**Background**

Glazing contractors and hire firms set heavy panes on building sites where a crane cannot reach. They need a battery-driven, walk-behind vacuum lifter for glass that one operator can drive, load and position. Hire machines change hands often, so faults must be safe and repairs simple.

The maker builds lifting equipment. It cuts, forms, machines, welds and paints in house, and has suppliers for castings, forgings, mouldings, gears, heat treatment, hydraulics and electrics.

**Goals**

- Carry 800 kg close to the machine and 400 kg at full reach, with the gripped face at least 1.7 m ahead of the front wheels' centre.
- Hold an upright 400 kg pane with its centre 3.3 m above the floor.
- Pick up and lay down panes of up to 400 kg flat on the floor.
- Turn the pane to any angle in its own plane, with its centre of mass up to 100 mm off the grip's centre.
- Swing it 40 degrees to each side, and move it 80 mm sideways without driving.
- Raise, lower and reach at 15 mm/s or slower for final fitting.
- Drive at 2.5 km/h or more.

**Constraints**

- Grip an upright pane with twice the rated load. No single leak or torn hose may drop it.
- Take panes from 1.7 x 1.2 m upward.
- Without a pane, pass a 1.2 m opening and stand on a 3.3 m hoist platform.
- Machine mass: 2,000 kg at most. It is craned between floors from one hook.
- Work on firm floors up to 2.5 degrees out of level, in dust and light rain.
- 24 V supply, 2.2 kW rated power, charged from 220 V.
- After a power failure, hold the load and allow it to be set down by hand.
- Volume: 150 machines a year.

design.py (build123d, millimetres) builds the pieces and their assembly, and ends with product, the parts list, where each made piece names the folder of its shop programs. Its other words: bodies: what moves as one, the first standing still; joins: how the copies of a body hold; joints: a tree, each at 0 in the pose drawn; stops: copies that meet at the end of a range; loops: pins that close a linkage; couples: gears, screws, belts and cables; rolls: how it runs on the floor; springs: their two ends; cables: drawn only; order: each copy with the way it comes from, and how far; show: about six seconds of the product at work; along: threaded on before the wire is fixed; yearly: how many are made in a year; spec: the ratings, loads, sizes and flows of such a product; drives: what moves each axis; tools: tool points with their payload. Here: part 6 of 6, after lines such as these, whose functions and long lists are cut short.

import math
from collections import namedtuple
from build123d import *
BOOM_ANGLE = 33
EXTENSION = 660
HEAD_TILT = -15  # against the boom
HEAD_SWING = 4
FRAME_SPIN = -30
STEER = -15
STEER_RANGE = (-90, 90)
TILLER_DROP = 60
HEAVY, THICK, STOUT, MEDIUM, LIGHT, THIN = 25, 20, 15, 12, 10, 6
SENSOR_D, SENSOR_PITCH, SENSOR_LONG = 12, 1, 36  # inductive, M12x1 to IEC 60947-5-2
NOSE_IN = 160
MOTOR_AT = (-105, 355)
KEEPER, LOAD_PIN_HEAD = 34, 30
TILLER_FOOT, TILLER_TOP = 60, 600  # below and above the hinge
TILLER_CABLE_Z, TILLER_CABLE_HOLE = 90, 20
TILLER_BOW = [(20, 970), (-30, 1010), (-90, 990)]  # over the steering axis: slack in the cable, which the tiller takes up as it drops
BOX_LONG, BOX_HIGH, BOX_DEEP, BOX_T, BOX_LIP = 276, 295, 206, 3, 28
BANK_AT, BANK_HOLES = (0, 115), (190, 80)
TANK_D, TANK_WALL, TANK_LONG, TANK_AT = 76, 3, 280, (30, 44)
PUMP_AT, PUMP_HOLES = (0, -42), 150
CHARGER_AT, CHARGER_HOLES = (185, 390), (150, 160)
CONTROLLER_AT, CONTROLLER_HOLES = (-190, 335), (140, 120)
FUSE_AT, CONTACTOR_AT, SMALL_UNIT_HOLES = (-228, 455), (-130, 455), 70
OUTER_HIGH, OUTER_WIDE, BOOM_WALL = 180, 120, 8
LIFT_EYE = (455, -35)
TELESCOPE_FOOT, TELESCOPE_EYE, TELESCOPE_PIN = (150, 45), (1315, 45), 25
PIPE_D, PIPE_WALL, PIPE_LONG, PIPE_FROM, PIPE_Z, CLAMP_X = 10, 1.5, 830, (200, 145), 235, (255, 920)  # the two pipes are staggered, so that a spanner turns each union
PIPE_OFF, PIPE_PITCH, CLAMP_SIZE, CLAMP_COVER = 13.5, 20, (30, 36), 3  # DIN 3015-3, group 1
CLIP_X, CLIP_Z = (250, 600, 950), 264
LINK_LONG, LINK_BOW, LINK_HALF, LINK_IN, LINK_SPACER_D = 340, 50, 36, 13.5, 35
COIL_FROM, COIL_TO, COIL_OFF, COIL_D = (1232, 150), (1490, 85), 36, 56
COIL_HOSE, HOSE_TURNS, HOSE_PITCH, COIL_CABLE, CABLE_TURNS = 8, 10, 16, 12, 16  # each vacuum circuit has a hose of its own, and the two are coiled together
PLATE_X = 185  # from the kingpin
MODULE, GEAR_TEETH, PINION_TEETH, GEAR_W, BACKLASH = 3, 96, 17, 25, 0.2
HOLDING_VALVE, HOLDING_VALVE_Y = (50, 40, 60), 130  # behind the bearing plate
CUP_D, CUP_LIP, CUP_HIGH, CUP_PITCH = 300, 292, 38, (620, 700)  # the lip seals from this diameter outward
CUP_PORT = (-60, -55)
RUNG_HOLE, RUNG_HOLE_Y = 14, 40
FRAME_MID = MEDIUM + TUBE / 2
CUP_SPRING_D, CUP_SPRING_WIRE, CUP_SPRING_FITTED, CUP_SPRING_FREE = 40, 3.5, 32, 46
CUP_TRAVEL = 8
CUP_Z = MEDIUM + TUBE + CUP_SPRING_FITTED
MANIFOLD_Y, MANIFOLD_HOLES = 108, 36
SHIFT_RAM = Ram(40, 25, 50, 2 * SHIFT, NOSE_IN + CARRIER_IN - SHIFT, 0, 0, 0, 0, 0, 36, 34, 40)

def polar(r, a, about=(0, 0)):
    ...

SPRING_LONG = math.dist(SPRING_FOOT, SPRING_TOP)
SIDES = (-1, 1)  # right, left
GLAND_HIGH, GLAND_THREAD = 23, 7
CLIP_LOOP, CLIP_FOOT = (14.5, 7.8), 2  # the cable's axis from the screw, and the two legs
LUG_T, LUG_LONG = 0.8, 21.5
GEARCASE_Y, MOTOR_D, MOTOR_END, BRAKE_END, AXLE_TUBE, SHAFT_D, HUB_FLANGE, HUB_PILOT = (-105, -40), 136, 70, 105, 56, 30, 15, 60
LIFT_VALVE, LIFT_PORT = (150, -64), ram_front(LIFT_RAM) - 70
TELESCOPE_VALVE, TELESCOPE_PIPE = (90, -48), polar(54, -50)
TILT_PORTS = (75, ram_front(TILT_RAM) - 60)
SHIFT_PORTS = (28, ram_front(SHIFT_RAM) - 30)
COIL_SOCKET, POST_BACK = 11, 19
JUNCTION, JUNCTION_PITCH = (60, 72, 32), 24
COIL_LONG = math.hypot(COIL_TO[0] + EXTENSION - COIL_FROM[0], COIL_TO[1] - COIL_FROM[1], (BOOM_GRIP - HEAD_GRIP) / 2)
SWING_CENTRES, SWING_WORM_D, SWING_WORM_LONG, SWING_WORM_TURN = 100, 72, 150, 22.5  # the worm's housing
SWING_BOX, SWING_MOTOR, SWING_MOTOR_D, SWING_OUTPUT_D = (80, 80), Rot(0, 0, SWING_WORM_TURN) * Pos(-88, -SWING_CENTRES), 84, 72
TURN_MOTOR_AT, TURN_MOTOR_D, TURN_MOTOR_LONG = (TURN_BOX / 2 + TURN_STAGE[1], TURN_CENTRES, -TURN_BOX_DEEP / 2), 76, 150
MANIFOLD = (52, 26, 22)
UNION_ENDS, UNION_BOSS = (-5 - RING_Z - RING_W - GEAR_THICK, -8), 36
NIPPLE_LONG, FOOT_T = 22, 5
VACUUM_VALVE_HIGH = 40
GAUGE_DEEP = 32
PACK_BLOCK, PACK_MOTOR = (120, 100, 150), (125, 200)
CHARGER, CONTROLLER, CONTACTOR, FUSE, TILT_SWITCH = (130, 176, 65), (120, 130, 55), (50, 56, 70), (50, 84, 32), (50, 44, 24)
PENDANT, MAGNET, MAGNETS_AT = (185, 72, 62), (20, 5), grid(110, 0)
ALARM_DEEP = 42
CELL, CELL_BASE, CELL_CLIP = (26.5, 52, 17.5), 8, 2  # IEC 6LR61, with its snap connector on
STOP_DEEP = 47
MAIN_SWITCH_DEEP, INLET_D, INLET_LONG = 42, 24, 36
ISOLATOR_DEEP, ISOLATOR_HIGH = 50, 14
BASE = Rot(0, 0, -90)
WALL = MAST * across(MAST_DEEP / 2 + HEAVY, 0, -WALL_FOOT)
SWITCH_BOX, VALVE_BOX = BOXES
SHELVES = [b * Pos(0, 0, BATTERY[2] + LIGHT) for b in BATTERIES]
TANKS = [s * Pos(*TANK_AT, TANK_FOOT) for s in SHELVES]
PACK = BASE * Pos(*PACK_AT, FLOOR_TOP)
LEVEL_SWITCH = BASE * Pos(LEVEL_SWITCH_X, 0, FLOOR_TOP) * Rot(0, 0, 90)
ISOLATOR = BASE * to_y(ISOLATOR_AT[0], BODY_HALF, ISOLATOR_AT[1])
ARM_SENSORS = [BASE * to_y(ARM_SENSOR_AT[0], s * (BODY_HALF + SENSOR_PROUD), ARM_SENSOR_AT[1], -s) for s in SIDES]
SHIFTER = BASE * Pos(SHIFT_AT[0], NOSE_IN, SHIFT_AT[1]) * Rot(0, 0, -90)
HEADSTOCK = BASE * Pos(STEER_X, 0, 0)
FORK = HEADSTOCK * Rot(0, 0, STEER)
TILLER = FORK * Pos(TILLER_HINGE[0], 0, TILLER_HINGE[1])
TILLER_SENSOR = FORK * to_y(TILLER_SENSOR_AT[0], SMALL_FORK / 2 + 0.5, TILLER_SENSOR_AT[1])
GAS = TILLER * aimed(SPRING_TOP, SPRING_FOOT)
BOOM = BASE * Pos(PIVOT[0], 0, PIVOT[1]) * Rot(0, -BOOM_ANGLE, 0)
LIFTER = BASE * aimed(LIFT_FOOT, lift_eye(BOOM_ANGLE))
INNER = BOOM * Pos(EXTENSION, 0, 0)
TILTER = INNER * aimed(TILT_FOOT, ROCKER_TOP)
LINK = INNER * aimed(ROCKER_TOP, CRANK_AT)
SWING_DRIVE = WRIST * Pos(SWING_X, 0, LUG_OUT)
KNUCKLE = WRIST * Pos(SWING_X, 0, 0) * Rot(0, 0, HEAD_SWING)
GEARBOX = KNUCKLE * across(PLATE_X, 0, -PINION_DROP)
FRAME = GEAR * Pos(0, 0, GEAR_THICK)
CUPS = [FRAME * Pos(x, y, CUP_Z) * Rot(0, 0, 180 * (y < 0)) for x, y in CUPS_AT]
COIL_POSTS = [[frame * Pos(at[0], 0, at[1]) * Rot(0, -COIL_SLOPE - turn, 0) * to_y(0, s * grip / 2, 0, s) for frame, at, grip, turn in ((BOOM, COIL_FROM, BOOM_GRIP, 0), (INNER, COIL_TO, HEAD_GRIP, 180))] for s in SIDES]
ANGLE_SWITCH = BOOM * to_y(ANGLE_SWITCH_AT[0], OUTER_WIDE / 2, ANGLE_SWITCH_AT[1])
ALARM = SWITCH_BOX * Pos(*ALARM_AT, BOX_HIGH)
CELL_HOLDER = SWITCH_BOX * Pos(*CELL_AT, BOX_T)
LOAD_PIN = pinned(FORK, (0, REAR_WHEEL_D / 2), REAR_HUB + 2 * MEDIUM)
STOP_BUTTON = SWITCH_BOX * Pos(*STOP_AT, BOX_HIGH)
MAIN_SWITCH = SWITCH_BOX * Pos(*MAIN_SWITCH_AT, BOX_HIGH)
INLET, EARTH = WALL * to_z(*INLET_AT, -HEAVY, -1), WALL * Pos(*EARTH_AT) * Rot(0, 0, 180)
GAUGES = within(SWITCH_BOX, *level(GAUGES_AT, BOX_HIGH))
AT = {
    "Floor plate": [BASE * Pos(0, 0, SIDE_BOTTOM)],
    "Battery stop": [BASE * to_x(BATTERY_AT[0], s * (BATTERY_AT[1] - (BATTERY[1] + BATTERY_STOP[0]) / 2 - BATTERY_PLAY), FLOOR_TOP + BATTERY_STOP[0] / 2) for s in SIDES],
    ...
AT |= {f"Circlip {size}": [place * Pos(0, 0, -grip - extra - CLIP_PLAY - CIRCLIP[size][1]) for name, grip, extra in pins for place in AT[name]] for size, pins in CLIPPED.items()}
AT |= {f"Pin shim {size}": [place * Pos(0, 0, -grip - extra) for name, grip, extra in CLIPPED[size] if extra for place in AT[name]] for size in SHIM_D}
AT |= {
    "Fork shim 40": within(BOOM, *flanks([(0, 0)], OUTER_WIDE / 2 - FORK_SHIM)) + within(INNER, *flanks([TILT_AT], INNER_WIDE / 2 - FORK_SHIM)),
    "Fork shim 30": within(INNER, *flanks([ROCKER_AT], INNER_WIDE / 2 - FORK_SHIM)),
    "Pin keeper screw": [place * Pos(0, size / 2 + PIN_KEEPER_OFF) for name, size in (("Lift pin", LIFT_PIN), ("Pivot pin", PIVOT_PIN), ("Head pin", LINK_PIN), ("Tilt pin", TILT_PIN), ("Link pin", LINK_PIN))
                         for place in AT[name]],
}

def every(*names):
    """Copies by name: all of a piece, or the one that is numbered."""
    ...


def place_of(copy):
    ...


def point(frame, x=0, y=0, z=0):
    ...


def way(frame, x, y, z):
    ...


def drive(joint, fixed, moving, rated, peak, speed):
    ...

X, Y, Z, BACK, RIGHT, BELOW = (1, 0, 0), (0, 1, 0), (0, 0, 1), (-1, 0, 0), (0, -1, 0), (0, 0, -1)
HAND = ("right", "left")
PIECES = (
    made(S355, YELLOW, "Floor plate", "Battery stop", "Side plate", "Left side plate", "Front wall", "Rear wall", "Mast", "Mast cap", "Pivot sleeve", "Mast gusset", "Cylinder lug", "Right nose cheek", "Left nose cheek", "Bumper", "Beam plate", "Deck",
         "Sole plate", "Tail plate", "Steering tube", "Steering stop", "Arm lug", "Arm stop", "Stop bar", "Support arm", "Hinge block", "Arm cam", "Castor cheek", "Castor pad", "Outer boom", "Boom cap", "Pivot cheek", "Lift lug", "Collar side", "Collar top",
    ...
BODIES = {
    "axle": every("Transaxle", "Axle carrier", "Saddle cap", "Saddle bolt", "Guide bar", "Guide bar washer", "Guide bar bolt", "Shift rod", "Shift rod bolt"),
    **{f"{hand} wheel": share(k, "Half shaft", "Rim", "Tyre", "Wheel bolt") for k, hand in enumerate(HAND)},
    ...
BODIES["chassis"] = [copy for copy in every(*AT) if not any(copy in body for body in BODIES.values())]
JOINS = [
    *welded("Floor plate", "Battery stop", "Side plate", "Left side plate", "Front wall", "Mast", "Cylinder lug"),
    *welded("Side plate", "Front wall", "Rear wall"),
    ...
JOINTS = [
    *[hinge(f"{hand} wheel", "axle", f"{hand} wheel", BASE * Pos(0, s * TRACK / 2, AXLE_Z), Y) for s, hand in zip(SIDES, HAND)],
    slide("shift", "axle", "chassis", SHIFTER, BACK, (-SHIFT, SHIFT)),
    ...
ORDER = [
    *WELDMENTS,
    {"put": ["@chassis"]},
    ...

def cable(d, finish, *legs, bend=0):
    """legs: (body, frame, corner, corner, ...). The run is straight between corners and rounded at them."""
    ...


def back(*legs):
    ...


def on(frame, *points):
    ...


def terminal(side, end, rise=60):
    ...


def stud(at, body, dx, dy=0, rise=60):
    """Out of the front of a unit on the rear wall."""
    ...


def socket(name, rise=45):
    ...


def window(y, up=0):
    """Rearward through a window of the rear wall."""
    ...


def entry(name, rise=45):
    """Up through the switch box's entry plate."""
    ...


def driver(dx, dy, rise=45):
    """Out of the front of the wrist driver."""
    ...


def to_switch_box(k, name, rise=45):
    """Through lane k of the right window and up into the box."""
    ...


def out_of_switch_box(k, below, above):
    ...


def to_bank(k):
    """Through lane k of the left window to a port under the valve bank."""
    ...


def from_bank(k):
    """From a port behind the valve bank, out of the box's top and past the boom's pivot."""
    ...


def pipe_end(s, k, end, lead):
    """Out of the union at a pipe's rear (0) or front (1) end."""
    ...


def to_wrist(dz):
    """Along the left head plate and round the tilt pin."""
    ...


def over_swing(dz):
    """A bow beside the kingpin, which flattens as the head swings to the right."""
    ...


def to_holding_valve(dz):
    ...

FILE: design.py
def post(side, end, up, lead):
    """Out of the back of the coil post (0) or the junction box (1), on the outer (0) or the inner (1) boom."""
    x, y = (-POST_BACK, COIL_SOCKET - JUNCTION[0] - GLAND_HIGH)[side], up if side == end else -up
    return ("boom", "inner boom")[end], COIL_POSTS[side][end], (x, y, COIL_OFF), (x - lead, y, COIL_OFF)


def along_boom(out):
    """Round the boom's pivot and along its clips; a second cable is tied to the first, so far outside it."""
    clips = [(x, OUTER_WIDE / 2 + CLIP_LOOP[1] + out, CLIP_Z + CLIP_LOOP[0]) for x in (CLIP_X[0] - 50, CLIP_X[-1] + 60 - out)]
    return on(BASE, (-1480 - out, -60, 1150), (-1520 - out, 95 + out, 1220)), ("boom", BOOM, (-110, 95 + out, 100), (60, 95 + out, 285), *clips)


def isolator(dx, rise):
    """Out of a stud of the battery isolator."""
    return on(ISOLATOR, (dx, 0, -ISOLATOR_DEEP), (dx, 0, -ISOLATOR_DEEP - rise))


def cup_hose(k, *corners):
    return cable(6, CLEAR_HOSE, ("frame", FRAME, *corners), ("frame", CUPS[k], (*CUP_PORT, -26), (*CUP_PORT, -4)))


RED, DARK, OIL, CLEAR_HOSE = "red rubber", "black rubber", "black rubber", "#e4e7ea plastic"
RELAY_TOP, PORTS_TOP, HOSE_Z = 190, PACK_BLOCK[2], MEDIUM + MANIFOLD[2] / 2
MOTOR_TERMINALS = MOTOR_AT[0] - MOTOR_D / 2 - 14
NIPPLE_END = TANK_LONG / 2 + LIGHT + NIPPLE_LONG
ARM_SENSOR_RUNS = [[(-462, -261, 215), (-462, -261, 360), (-425, -261, 385), (-425, -250, 600), (-700, -180, 640)],
                   [(-462, 261, 215), (-462, 261, 360), (-425, 261, 385), (-425, 240, 590), (-520, -100, 620), (-700, -165, 640)]]

# Rails, all from two 12 V 120 Ah batteries in series, behind the fuse block. Every return runs through the battery isolator, whose knob is outside the hood:
#   24 V power, 250 A fuse, through the main contactor (35 mm2), and so dead after a stop:
#     the power pack (130 A, by its start relay);
#     the traction controller (125 A at most), which drives the travel motor (16 mm2) and lifts its brake, and reads the tiller's throttle wings and belly button (8 cores).
#       It brakes unless its enable line from the stop buttons is live (2 cores, with the fast line) and the tiller sensor (3 cores) sees the tiller between 10 and 50 degrees.
#       Its ramps are 0.4 m/s2. It creeps at 0.15 m/s unless the fast line is live, which needs the permit relay and the boom below 10 degrees;
#     the wrist driver (50 A fuse, 10 mm2; 6 cores to the relay board), which drives the swing motor (21 A, limited to that, stopped at each end by its cam switches)
#       and the rotation motor (13 A, limited to 22) by the junction boxes and the spiral cable (4 x 2.5 mm2).
#     Should the contactor weld, a stop or the key still takes away the start relay, the enable line and the wrist driver's inputs.
#   24 V control, 30 A fuse, through the key switch to the relay board (2 x 6 mm2), which splits it under five fuses:
#     vacuum 1 and vacuum 2 (7.5 A each, live after a stop): that circuit's pump (3.3 A) and valve unit (11 cores). One vacuum switch runs the pump between -0.83 and -0.86 bar.
#       The other, on the cups' side of the valve, alone holds the circuit's watch relay, which drops at -0.80 bar, with the fuse, or with a broken lead.
#     sense (2 A, live after a stop): the load pin (5 cores), the level switch and both arm sensors (3 cores each), and by the boom's signal cable (7 cores)
#       the boom angle switch (5 cores) and the swing drive's middle cam (2 cores of the spiral cable).
#       The load relay drops when the rear wheel bears less than 250 kg. The stable relay needs the chassis within 3 degrees of level, and one of these:
#       both support arms out; the boom below 10 degrees; the boom below 35 degrees and the swing within 10 degrees of its middle.
#     watch (3 A, live after a stop): a chain through both watch relays, or else both valves' release contacts, and then through the load relay and the stable relay.
#       It holds the permit relay and the alarm relay; one valve on release and one on grip break it. Both release contacts also open the holding valve (0.25 A, 2 cores of the spiral cable),
#       which else shuts each circuit's cups off from a torn hose. At rest the alarm relay sounds the alarm (2 cores): from this rail,
#       or without it from the 9 V cell, through either valve's grip contact. Turning the key off on grip tests the cell.
#     enabled (7.5 A), through the stop buttons on the box and on the pendant (20 cores): the main contactor's coil, the valve coils and flow regulator (11 cores), and the start relay by diodes.
#       Raising, running out, tilt, swing and shift need the permit relay. Lowering, which sets a load down, goes on until the lowering relay drops at 200 kg. Drawing in is always free.
#       The pendant's dial sets the oil flow from 0.3 to 5 l/min. One release button switches the vacuum valves' plus, the other their minus.
#   Charge, 20 A fuse: the charger (24 V 15 A) takes 220 V from the fused inlet, whose earth has a screw of its own on the rear wall.
# Without power, the valve bank's hand pump and overrides draw the boom in and lower it.
# No axis has an encoder; valves and worms hold the load. Lugs, plugs and the fittings at the ends of hoses are left out
CABLES = [
    cable(12, DARK, terminal(0, 1), on(BASE, (-920, -70, 465), (-920, 70, 465)), *back(terminal(1, 0))),
    cable(12, RED, terminal(0, 0, 250), *back(stud(FUSE_AT, FUSE, -13, 0, 80))),
    cable(12, RED, stud(FUSE_AT, FUSE, 8, 0, 95), *back(stud(CONTACTOR_AT, CONTACTOR, -8, 0, 57))),
    cable(12, RED, stud(CONTACTOR_AT, CONTACTOR, 13, 10, 110), on(BASE, (-560, -117, 560)), on(PACK, (0, -135, RELAY_TOP + 110), (0, -135, RELAY_TOP))),
    cable(12, DARK, terminal(1, 1, 65), on(BASE, (-830, 160, 510)), *back(isolator(-13, 95))),
    cable(12, DARK, isolator(13, 75), on(BASE, (-700, 150, 545), (-560, 120, 540)), on(PACK, (60, -20, 300), (20, -215, 260), (20, -215, 144))),
    cable(12, RED, stud(CONTACTOR_AT, CONTACTOR, 13, -15, 55), *back(stud(CONTROLLER_AT, CONTROLLER, 40, 30, 70))),
    cable(12, DARK, isolator(13, 120), on(BASE, (-840, 130, 510), (-905, 70, 505), (-905, -50, 505)), *back(stud(CONTROLLER_AT, CONTROLLER, 40, 0, 58))),
    *[cable(9, DARK, stud(CONTROLLER_AT, CONTROLLER, 20 * k - 20, 45, 110), on(BASE, (-600, -70 + 14 * k, 520), (-430, -50 + 14 * k, 470), (-330, -70 + 14 * k, 380)),
            ("axle", BASE, (MOTOR_TERMINALS - 75, 30 * k + 5, MOTOR_AT[1]), (MOTOR_TERMINALS, 30 * k + 5, MOTOR_AT[1]))) for k in (0, 1)],
    cable(6, DARK, stud(CONTROLLER_AT, CONTROLLER, -40, 45, 110), on(BASE, (-600, -40, 520), (-430, -20, 470), (-330, 0, 385)), ("axle", BASE, (-250, 88, 375), (MOTOR_AT[0] - MOTOR_D / 2 + 10, 88, MOTOR_AT[1]))),
    cable(5, RED, stud(CHARGER_AT, CHARGER, -48, 40, 40), on(WALL, (60, 440, 70), (-70, 500, 70), (-190, 500, 110)), *back(stud(FUSE_AT, FUSE, 13, 30, 45))),
    cable(5, DARK, stud(CHARGER_AT, CHARGER, 48, -40, 40), on(BASE, (-780, 235, 555)), *back(isolator(13, 30))),
    cable(7, DARK, on(INLET, (0, 0, -INLET_LONG), (0, 0, -INLET_LONG - 90)), *back(stud(CHARGER_AT, CHARGER, 48, 65, 50))),
    cable(3, "#9ab52e plastic", on(INLET, (7, 0, -INLET_LONG), (7, 0, -INLET_LONG - 30)), on(EARTH, (55, -10, 30), (55, 0, 2.4), (LUG_LONG, 0, 2.4))),
    # to the relay board
    cable(6, RED, stud(FUSE_AT, FUSE, 13, -30, 70), *to_switch_box(0, "supply +"), on(MAIN_SWITCH, (-10, -40, -140), (-10, 0, -100), (-10, 0, -MAIN_SWITCH_DEEP))),
    cable(6, RED, on(MAIN_SWITCH, (10, 0, -MAIN_SWITCH_DEEP), (10, 0, -120)), *back(socket("supply"))),

    cable(5, DARK, ("fork", LOAD_PIN, (0, 0, LOAD_PIN_HEAD), (0, 0, LOAD_PIN_HEAD + 25), (0, 130, LOAD_PIN_HEAD + 25)), on(HEADSTOCK, (15, -130, 400), (15, -100, 625), (200, -145, 625)),
          entry("overload"), *back(socket("overload", 60))),
    cable(6, DARK, stud(CONTROLLER_AT, CONTROLLER, 40, 0, 85), *to_switch_box(1, "supply -"), *back(socket("supply"))),
    cable(6, DARK, on(SHELVES[0] * Pos(*PUMP_AT), (30, 0, 66), (30, 0, 170)), *to_switch_box(2, "pump 1"), *back(socket("pump 1"))),
    cable(6, DARK, on(SHELVES[1] * Pos(*PUMP_AT), (30, 0, 66), (30, 0, 170)), on(BASE, (-700, -100, 610)), *to_switch_box(3, "pump 2"), *back(socket("pump 2"))),
    cable(5, DARK, stud(CONTACTOR_AT, CONTACTOR, 0, 22, 45), *to_switch_box(4, "contactor"), *back(socket("coils"))),
    cable(5, DARK, on(PACK, (0, -168, RELAY_TOP), (0, -168, RELAY_TOP + 130)), *to_switch_box(5, "start"), *back(socket("coils"))),
    *[cable(6, DARK, on(AT["Vacuum valve"][k], (-22, -16, 65), (-22, -50, 65)), *back(socket(f"vacuum {k + 1}"))) for k in (0, 1)],
    cable(5, DARK, on(STOP_BUTTON, (0, 0, -STOP_DEEP), (0, 0, -STOP_DEEP - 48)), *back(socket("stop", 30))),
    cable(9, DARK, socket("bank"), *back(entry("bank")), on(VALVE_BOX, (-70, 60, -90), (-68, BANK_AT[1], -70), (-68, BANK_AT[1], BOX_T))),
    cable(5, DARK, on(ALARM, (0, 0, -ALARM_DEEP), (0, 0, -ALARM_DEEP - 25)), *back(socket("alarm", 40))),
    cable(3, DARK, on(CELL_HOLDER, (0, -CELL[1] / 2, 20), (0, -CELL[1] / 2 - 16, 20), (0, -CELL[1] / 2 - 16, 80)), *back(socket("cell", 30))),
    *[cable(4, DARK, on(ARM_SENSORS[k], (0, 0, SENSOR_LONG), (0, 0, SENSOR_LONG + 14)), on(BASE, *ARM_SENSOR_RUNS[k]), *to_switch_box(11 + k, f"{hand} arm"), *back(socket(f"{hand} arm", 55)), bend=12) for k, hand in enumerate(HAND)],
    cable(5, DARK, on(LEVEL_SWITCH, (0, 0, TILT_SWITCH[2]), (0, 0, 70)), on(BASE, (-500, -85, 330), (-520, -88, 570), (-700, -150, 630)), *to_switch_box(13, "level"), *back(socket("level", 55))),
    cable(5, DARK, stud(CONTROLLER_AT, CONTROLLER, -20, 15, 125), *to_switch_box(14, "traction"), *back(socket("traction", 55))),
    cable(10, DARK, socket("pendant"), out_of_switch_box(0, 60, 80), on(BASE, (-1450, -120, 1185), (-1470, -70, 900), (-1470, 70, 900), (-1480, 150, 1135)),
          on(AT["Pendant"][0], (-PENDANT[0] / 2 - 70, 0, 30), (-PENDANT[0] / 2, 0, 30))),
    cable(8, DARK, stud(CONTROLLER_AT, CONTROLLER, -40, 15, 90), window(-190, -16), on(BASE, (-1300, -100, 700)), on(HEADSTOCK, (110, -30, 790)), ("fork", FORK, *[(x, 0, z) for x, z in TILLER_BOW]),
          ("tiller", TILLER, (90, 0, TILLER_CABLE_Z), (-6, 0, TILLER_CABLE_Z), (0, 0, TILLER_TOP - 70)), bend=24),
    cable(4, DARK, stud(CONTROLLER_AT, CONTROLLER, -30, 0, 100), window(-176, -16), on(BASE, (-1300, -88, 700)), on(HEADSTOCK, (110, -20, 770)), ("fork", FORK, (-40, 20, 800), (-250, 95, 817)),
          ("fork", TILLER_SENSOR, (0, 0, SENSOR_LONG + 30), (0, 0, SENSOR_LONG))),
    # to the wrist motors
    cable(7, RED, stud(CONTACTOR_AT, CONTACTOR, -8, -18, 45), *back(stud(FUSE_AT, FUSE, 13, -14, 83))),
    cable(7, RED, stud(FUSE_AT, FUSE, -13, -16, 70), *to_switch_box(9, "wrist +"), *back(driver(-24, 36))),
    cable(7, DARK, stud(CONTROLLER_AT, CONTROLLER, 40, -15, 70), *to_switch_box(10, "wrist -"), *back(driver(0, 36))),
    cable(5, DARK, socket("wrist", 60), *back(driver(-24, -20, 27))),
    cable(10, DARK, driver(18, -10, 39), out_of_switch_box(3, 60, 70), *along_boom(0), ("boom", BOOM, (1060, 112, 262)), *back(post(1, 0, JUNCTION_PITCH, 85))),
    cable(10, DARK, socket("boom", 85), on(SWITCH_BOX, (-10, 97, 120), (28, 44, 120)), out_of_switch_box(4, 35, 115), on(BASE, (-1400, -90, 1220), (-1460, -88, 1160)),
          *along_boom(14), ("boom", BOOM, (1035, 122, 250)), *back(post(1, 0, 0, 110))),
    cable(5, DARK, ("boom", ANGLE_SWITCH, (TILT_SWITCH[0] / 2, 12, 17), (70, 12, 17)), *back(post(1, 0, -JUNCTION_PITCH, 35))),
    cable(8, DARK, post(1, 1, JUNCTION_PITCH, 30), *to_wrist(10), ("wrist", SWING_DRIVE, (-75, 120, 125), (-55, 30, 165)), ("wrist", SWING_DRIVE * SWING_MOTOR, *[(*polar(r, 90 - SWING_WORM_TURN), 165) for r in (SWING_MOTOR_D, SWING_MOTOR_D / 2)])),
    cable(5, DARK, post(1, 1, 0, 30), *to_wrist(-19), *to_holding_valve(-19)),
    cable(7, DARK, post(1, 1, -JUNCTION_PITCH, 30), *to_wrist(-28), over_swing(-28),
          ("knuckle", GEARBOX, (TURN_MOTOR_AT[0] + 40, TURN_MOTOR_AT[1], -140), (TURN_MOTOR_AT[0] + 40, TURN_MOTOR_AT[1], TURN_MOTOR_AT[2] - TURN_MOTOR_D / 2))),
    # oil: pressure and return, lift, side shift, telescope and tilt
    *[cable(14, OIL, on(PACK, (36 * k - 40, 28, PORTS_TOP), (36 * k - 40, 28, 340 + 20 * k)), on(BASE, (-720, 130 + 22 * k, 620)), *to_bank(2 + k)) for k in (0, 1)],
    *[cable(12, OIL, ("lift barrel", LIFTER, (LIFT_VALVE[0] + 35, 36 * k - 18, LIFT_VALVE[1] - 6), (LIFT_VALVE[0] + 160 - 30 * k, 36 * k - 18, LIFT_VALVE[1] - 30)), on(BASE, (-770, 90 + 22 * k, 650)), *to_bank(k)) for k in (0, 1)],
    *[cable(10, OIL, on(SHIFTER, (x, -SHIFT_RAM.tube / 2, 0), (x, -95, 0)), on(BASE, (-262, NOSE_IN - x, 470), (-700, 174 + 22 * k, 600)), *to_bank(4 + k)) for k, x in enumerate(SHIFT_PORTS)],
    *[cable(12, OIL, *from_bank(2 + k), ("boom", BOOM, (40, 100, -20 + 20 * k), (TELESCOPE_FOOT[0] + TELESCOPE_VALVE[0] + 24 * k - 12, 110, -3), (TELESCOPE_FOOT[0] + TELESCOPE_VALVE[0] + 24 * k - 12, 42, -3))) for k in (0, 1)],
    *[cable(12, OIL, *from_bank(k), ("boom", BOOM, (-70 - 20 * k, 100, 120), (50, 92, PIPE_Z + s * PIPE_PITCH / 2)), *back(pipe_end(1, s, 0, -12)), bend=90) for k, s in enumerate(SIDES)],
    *[cable(12, OIL, pipe_end(1, s, 1, 20), ("boom", BOOM, (1170, 145, PIPE_Z + s * PIPE_PITCH / 2), (1330, 150, 190)), ("inner boom", INNER, (low, 150, sag), (top, 150, 160), (top, 120, 400)),
            ("tilt barrel", TILTER, (port, 90, 75), (port, 15, 48)), bend=400) for s, port, low, sag, top in ((-1, TILT_PORTS[0], 1010, -10, 1165), (1, TILT_PORTS[1], 1190, -70, 1325))],
    # vacuum: two circuits, each from its pump and reservoir to three cups
    *[cable(10, CLEAR_HOSE, on(SHELVES[k] * Pos(*PUMP_AT), (-38, 0, 85), (-38, 0, 135), (270, 0, 125)), on(TANKS[k], (NIPPLE_END + 70, 0, 0), (NIPPLE_END, 0, 0))) for k in (0, 1)],
    *[cable(10, CLEAR_HOSE, on(TANKS[k], (-NIPPLE_END, 0, 0), (-NIPPLE_END - 55, 0, 10)), *[on(WALL, (90, 440, 92), (-60, 470, 88), (-150, 510, 130))][:k], *to_switch_box(6 + k, f"vacuum {k + 1}", 30),
            on(AT["Vacuum valve"][k], (10, -25, 25))) for k in (0, 1)],
    *[cable(6, CLEAR_HOSE, on(AT["Vacuum valve"][k], (0, 10, VACUUM_VALVE_HIGH), (0, 10, 150)), on(GAUGES[k], (0, 0, -110), (0, 0, -GAUGE_DEEP - 14))) for k in (0, 1)],
    *[cable(10, CLEAR_HOSE, on(AT["Vacuum valve"][k], (36, -25, 30), (36, -55, 45), (36, -55, 150)), out_of_switch_box(1 + k, 60, 78), on(BASE, (-1490, -110, 1200 + 14 * k)),
            ("boom", BOOM, (-250 + 14 * k, -110, 120), (-110, -100, 250 + s * PIPE_PITCH / 2), (50, -90, PIPE_Z + s * PIPE_PITCH / 2)), *back(pipe_end(-1, s, 0, -12)), bend=200) for k, s in enumerate(SIDES)],
    *[cable(8, CLEAR_HOSE, pipe_end(-1, s, 1, 20), ("boom", BOOM, (1135, -100, PIPE_Z + s * PIPE_PITCH / 2)), *back(post(0, 0, s * HOSE_PITCH / 2, 52 - 6 * s))) for s in SIDES],
    *[cable(8, CLEAR_HOSE, post(0, 1, -s * HOSE_PITCH / 2, 50 - 5 * s), ("inner boom", INNER, (1560 - 5 * s, -90, 10 + 5 * s), (1470, -60, -8 + 5 * s), (1470, 80, -8 + 5 * s)), *to_wrist(5 * s - 5),
            *to_holding_valve(8 * s)) for s in SIDES],
    *[cable(8, CLEAR_HOSE, ("knuckle", KNUCKLE, (PLATE_X - 45, HOLDING_VALVE_Y - HOLDING_VALVE[1] / 2, 8 * s), (PLATE_X - 45, 0, 8 * s), (PLATE_X - 5, 0, 8 * s))) for s in SIDES],
    *[cable(8, CLEAR_HOSE, ("frame", FRAME, (0, s * UNION_BOSS / 2, HOSE_Z + 4), (0, s * (MANIFOLD_Y - MANIFOLD[1] / 2), HOSE_Z + 4))) for s in SIDES],
    *[hose for k, s in enumerate(SIDES) for hose in (
        *[cup_hose(2 * i + 2 + k, (i * MANIFOLD[0] / 2, s * MANIFOLD_Y, HOSE_Z), (i * 70, s * MANIFOLD_Y, HOSE_Z), (i * 100, s * RUNG_HOLE_Y, FRAME_MID), (i * 510, s * RUNG_HOLE_Y, FRAME_MID),
                   (i * 540, s * 100, -20), (i * CUP_PITCH[0] + s * CUP_PORT[0], s * 260, -20)) for i in SIDES],
        cup_hose(3 - k, (0, s * MANIFOLD_Y, MEDIUM + MANIFOLD[2]), (0, s * MANIFOLD_Y, 80), (-s * CUP_PORT[0], -s * 60, 80), (-s * CUP_PORT[0], -s * 210, 72), (-s * CUP_PORT[0], -s * 262, 40)))],
]

product = {
    "name": "Walk-behind glazing robot with six vacuum cups",
    "yearly": 150,
    "pieces": PIECES,
    "bodies": BODIES,
    "joins": JOINS,
    "joints": JOINTS,
    "loops": [
        {"between": ["lift rod", "boom"], "at": point(BOOM, LIFT_EYE[0], 0, LIFT_EYE[1]), "axis": way(BOOM, *Y)},
        {"between": ["link", "wrist"], "at": point(LINK, LINK_LONG), "axis": way(LINK, *Y)},
        {"between": ["tilt rod", "rocker"], "at": point(LINK), "axis": way(LINK, *Y)},
        {"between": ["gas rod", "fork"], "at": point(GAS, SPRING_LONG), "axis": way(GAS, *Y)},
    ],
    "couples": [{"follows": "pinion", "drive": "rotation", "ratio": -GEAR_TEETH / PINION_TEETH, "between": ["Pinion-1", "Frame gear-1"]}],
    "stops": [
        *[{"joint": "steering", "at": end - STEER, "between": ["Steering lever-1", f"Steering stop-{k}"]} for end, k in zip(STEER_RANGE, (2, 1))],
        *[{"joint": "tiller", "at": end, "between": ["Tiller arm-1", name]} for end, name in ((0, "Tiller stop-1"), (TILLER_DROP, "Tiller bar-1"))],
        *[{"joint": "cup springs", "at": end, "between": [name, "Stem bush-1"]} for end, name in ((0, "Cup stem-1"), (CUP_TRAVEL, "Cup plate-1"))],
    ],
    "springs": [
        *[{"copy": copy, "from": ["frame", point(place)], "to": ["cups", point(place, 0, 0, CUP_SPRING_FITTED)]} for copy, place in zip(every("Cup spring"), AT["Cup spring"])],
        *[{"copy": copy, "from": ["boom", point(place_of(copy), off)], "to": ["inner boom", point(place_of(copy), off, 0, COIL_LONG)]}
          for name, off in (("Spiral hose", HOSE_PITCH / 2), ("Spiral cable", 0)) for copy in every(name)],
    ],
    # one motor drives both wheels through a differential, and only it has a brake; valves and worms hold the other axes
    "drives": [
        *[drive(f"{hand} wheel", "Transaxle-1", f"Half shaft-{k + 1}", 120, 250, 240) for k, hand in enumerate(HAND)],
        drive("shift", "Shift barrel-1", "Shift rod-1", 12000, 12000, 15),
        drive("lift", "Lift barrel-1", "Lift rod-1", 33000, 45000, 2.2),  # with the boom right up, and level
        drive("telescope", "Telescope barrel-1", "Telescope rod-1", 31000, 31000, 27),  # running out, at its relief; it draws in with 37 kN and 45 mm/s
        drive("tilt", "Tilt barrel-1", "Tilt rod-1", 6500, 10500, 9),  # in mid range; the linkage gives less toward its ends, always more than the load asks there
        drive("swing", "Swing gearbox-1", "Swing output-1", 3750, 3780, 1.6),  # 800 kg lying level and swung right over asks 2430, and 2980 when it is 100 mm off centre; the peak is the driver's current limit
        drive("rotation", "Rotation gearbox-1", "Rotation shaft-1", 800, 1600, 6.4),  # 142 and 283 at the gearbox
    ],
    # At -0.8 bar six cups hold twice 800 kg upright, and one circuit just once; site rules that ask twice of each circuit allow 400 kg.
    # 800 kg with the boom drawn in, and 400 kg with it run out
    "tools": [{"on": "Centre plate-1", "at": point(FRAME, 0, 0, CUP_Z + CUP_HIGH), "payload_kg": 800}],
    "rolls": {"along": way(BASE, *X), "wheels": [["right wheel", "Tyre-1"], ["left wheel", "Tyre-2"], ["rear wheel", "Rear tread-1"]]},
    "cables": CABLES,
    "order": ORDER,
    "show": [
        {"move": {"steering": -STEER, "tiller": 30, "telescope": -EXTENSION, "lift": -BOOM_ANGLE, "tilt": -HEAD_TILT, "swing": -HEAD_SWING, "rotation": -FRAME_SPIN}, "seconds": 1.5},
        {"move": {"roll": 600}, "seconds": 1},
        {"move": {"tiller": 0, "lift": 8 - BOOM_ANGLE, "tilt": -8 - HEAD_TILT, "rotation": 90 - FRAME_SPIN}, "seconds": 1},
        {"move": {"swing": 20, "shift": 40}, "seconds": 0.7},
        {"move": {"swing": -HEAD_SWING, "shift": -20}, "seconds": 0.6},
        {"move": {"lift": 0, "tilt": -BOOM_ANGLE - HEAD_TILT, "telescope": 200}, "seconds": 1.2},
    ],
    "spec": {"grams": 2000000, "volts": 24, "watts": 2200, "flows": [
        {"of": "oil", "bar": 200, "in": point(AT["Boom pipe"][2], 0, 0, 2), "out": point(AT["Boom pipe"][2], 0, 0, PIPE_LONG - 2), "bore": 6},
        {"of": "air", "bar": 0.8, "in": point(TANKS[0], 2 - NIPPLE_END), "out": point(TANKS[0], NIPPLE_END - 2), "bore": 4}]},
}
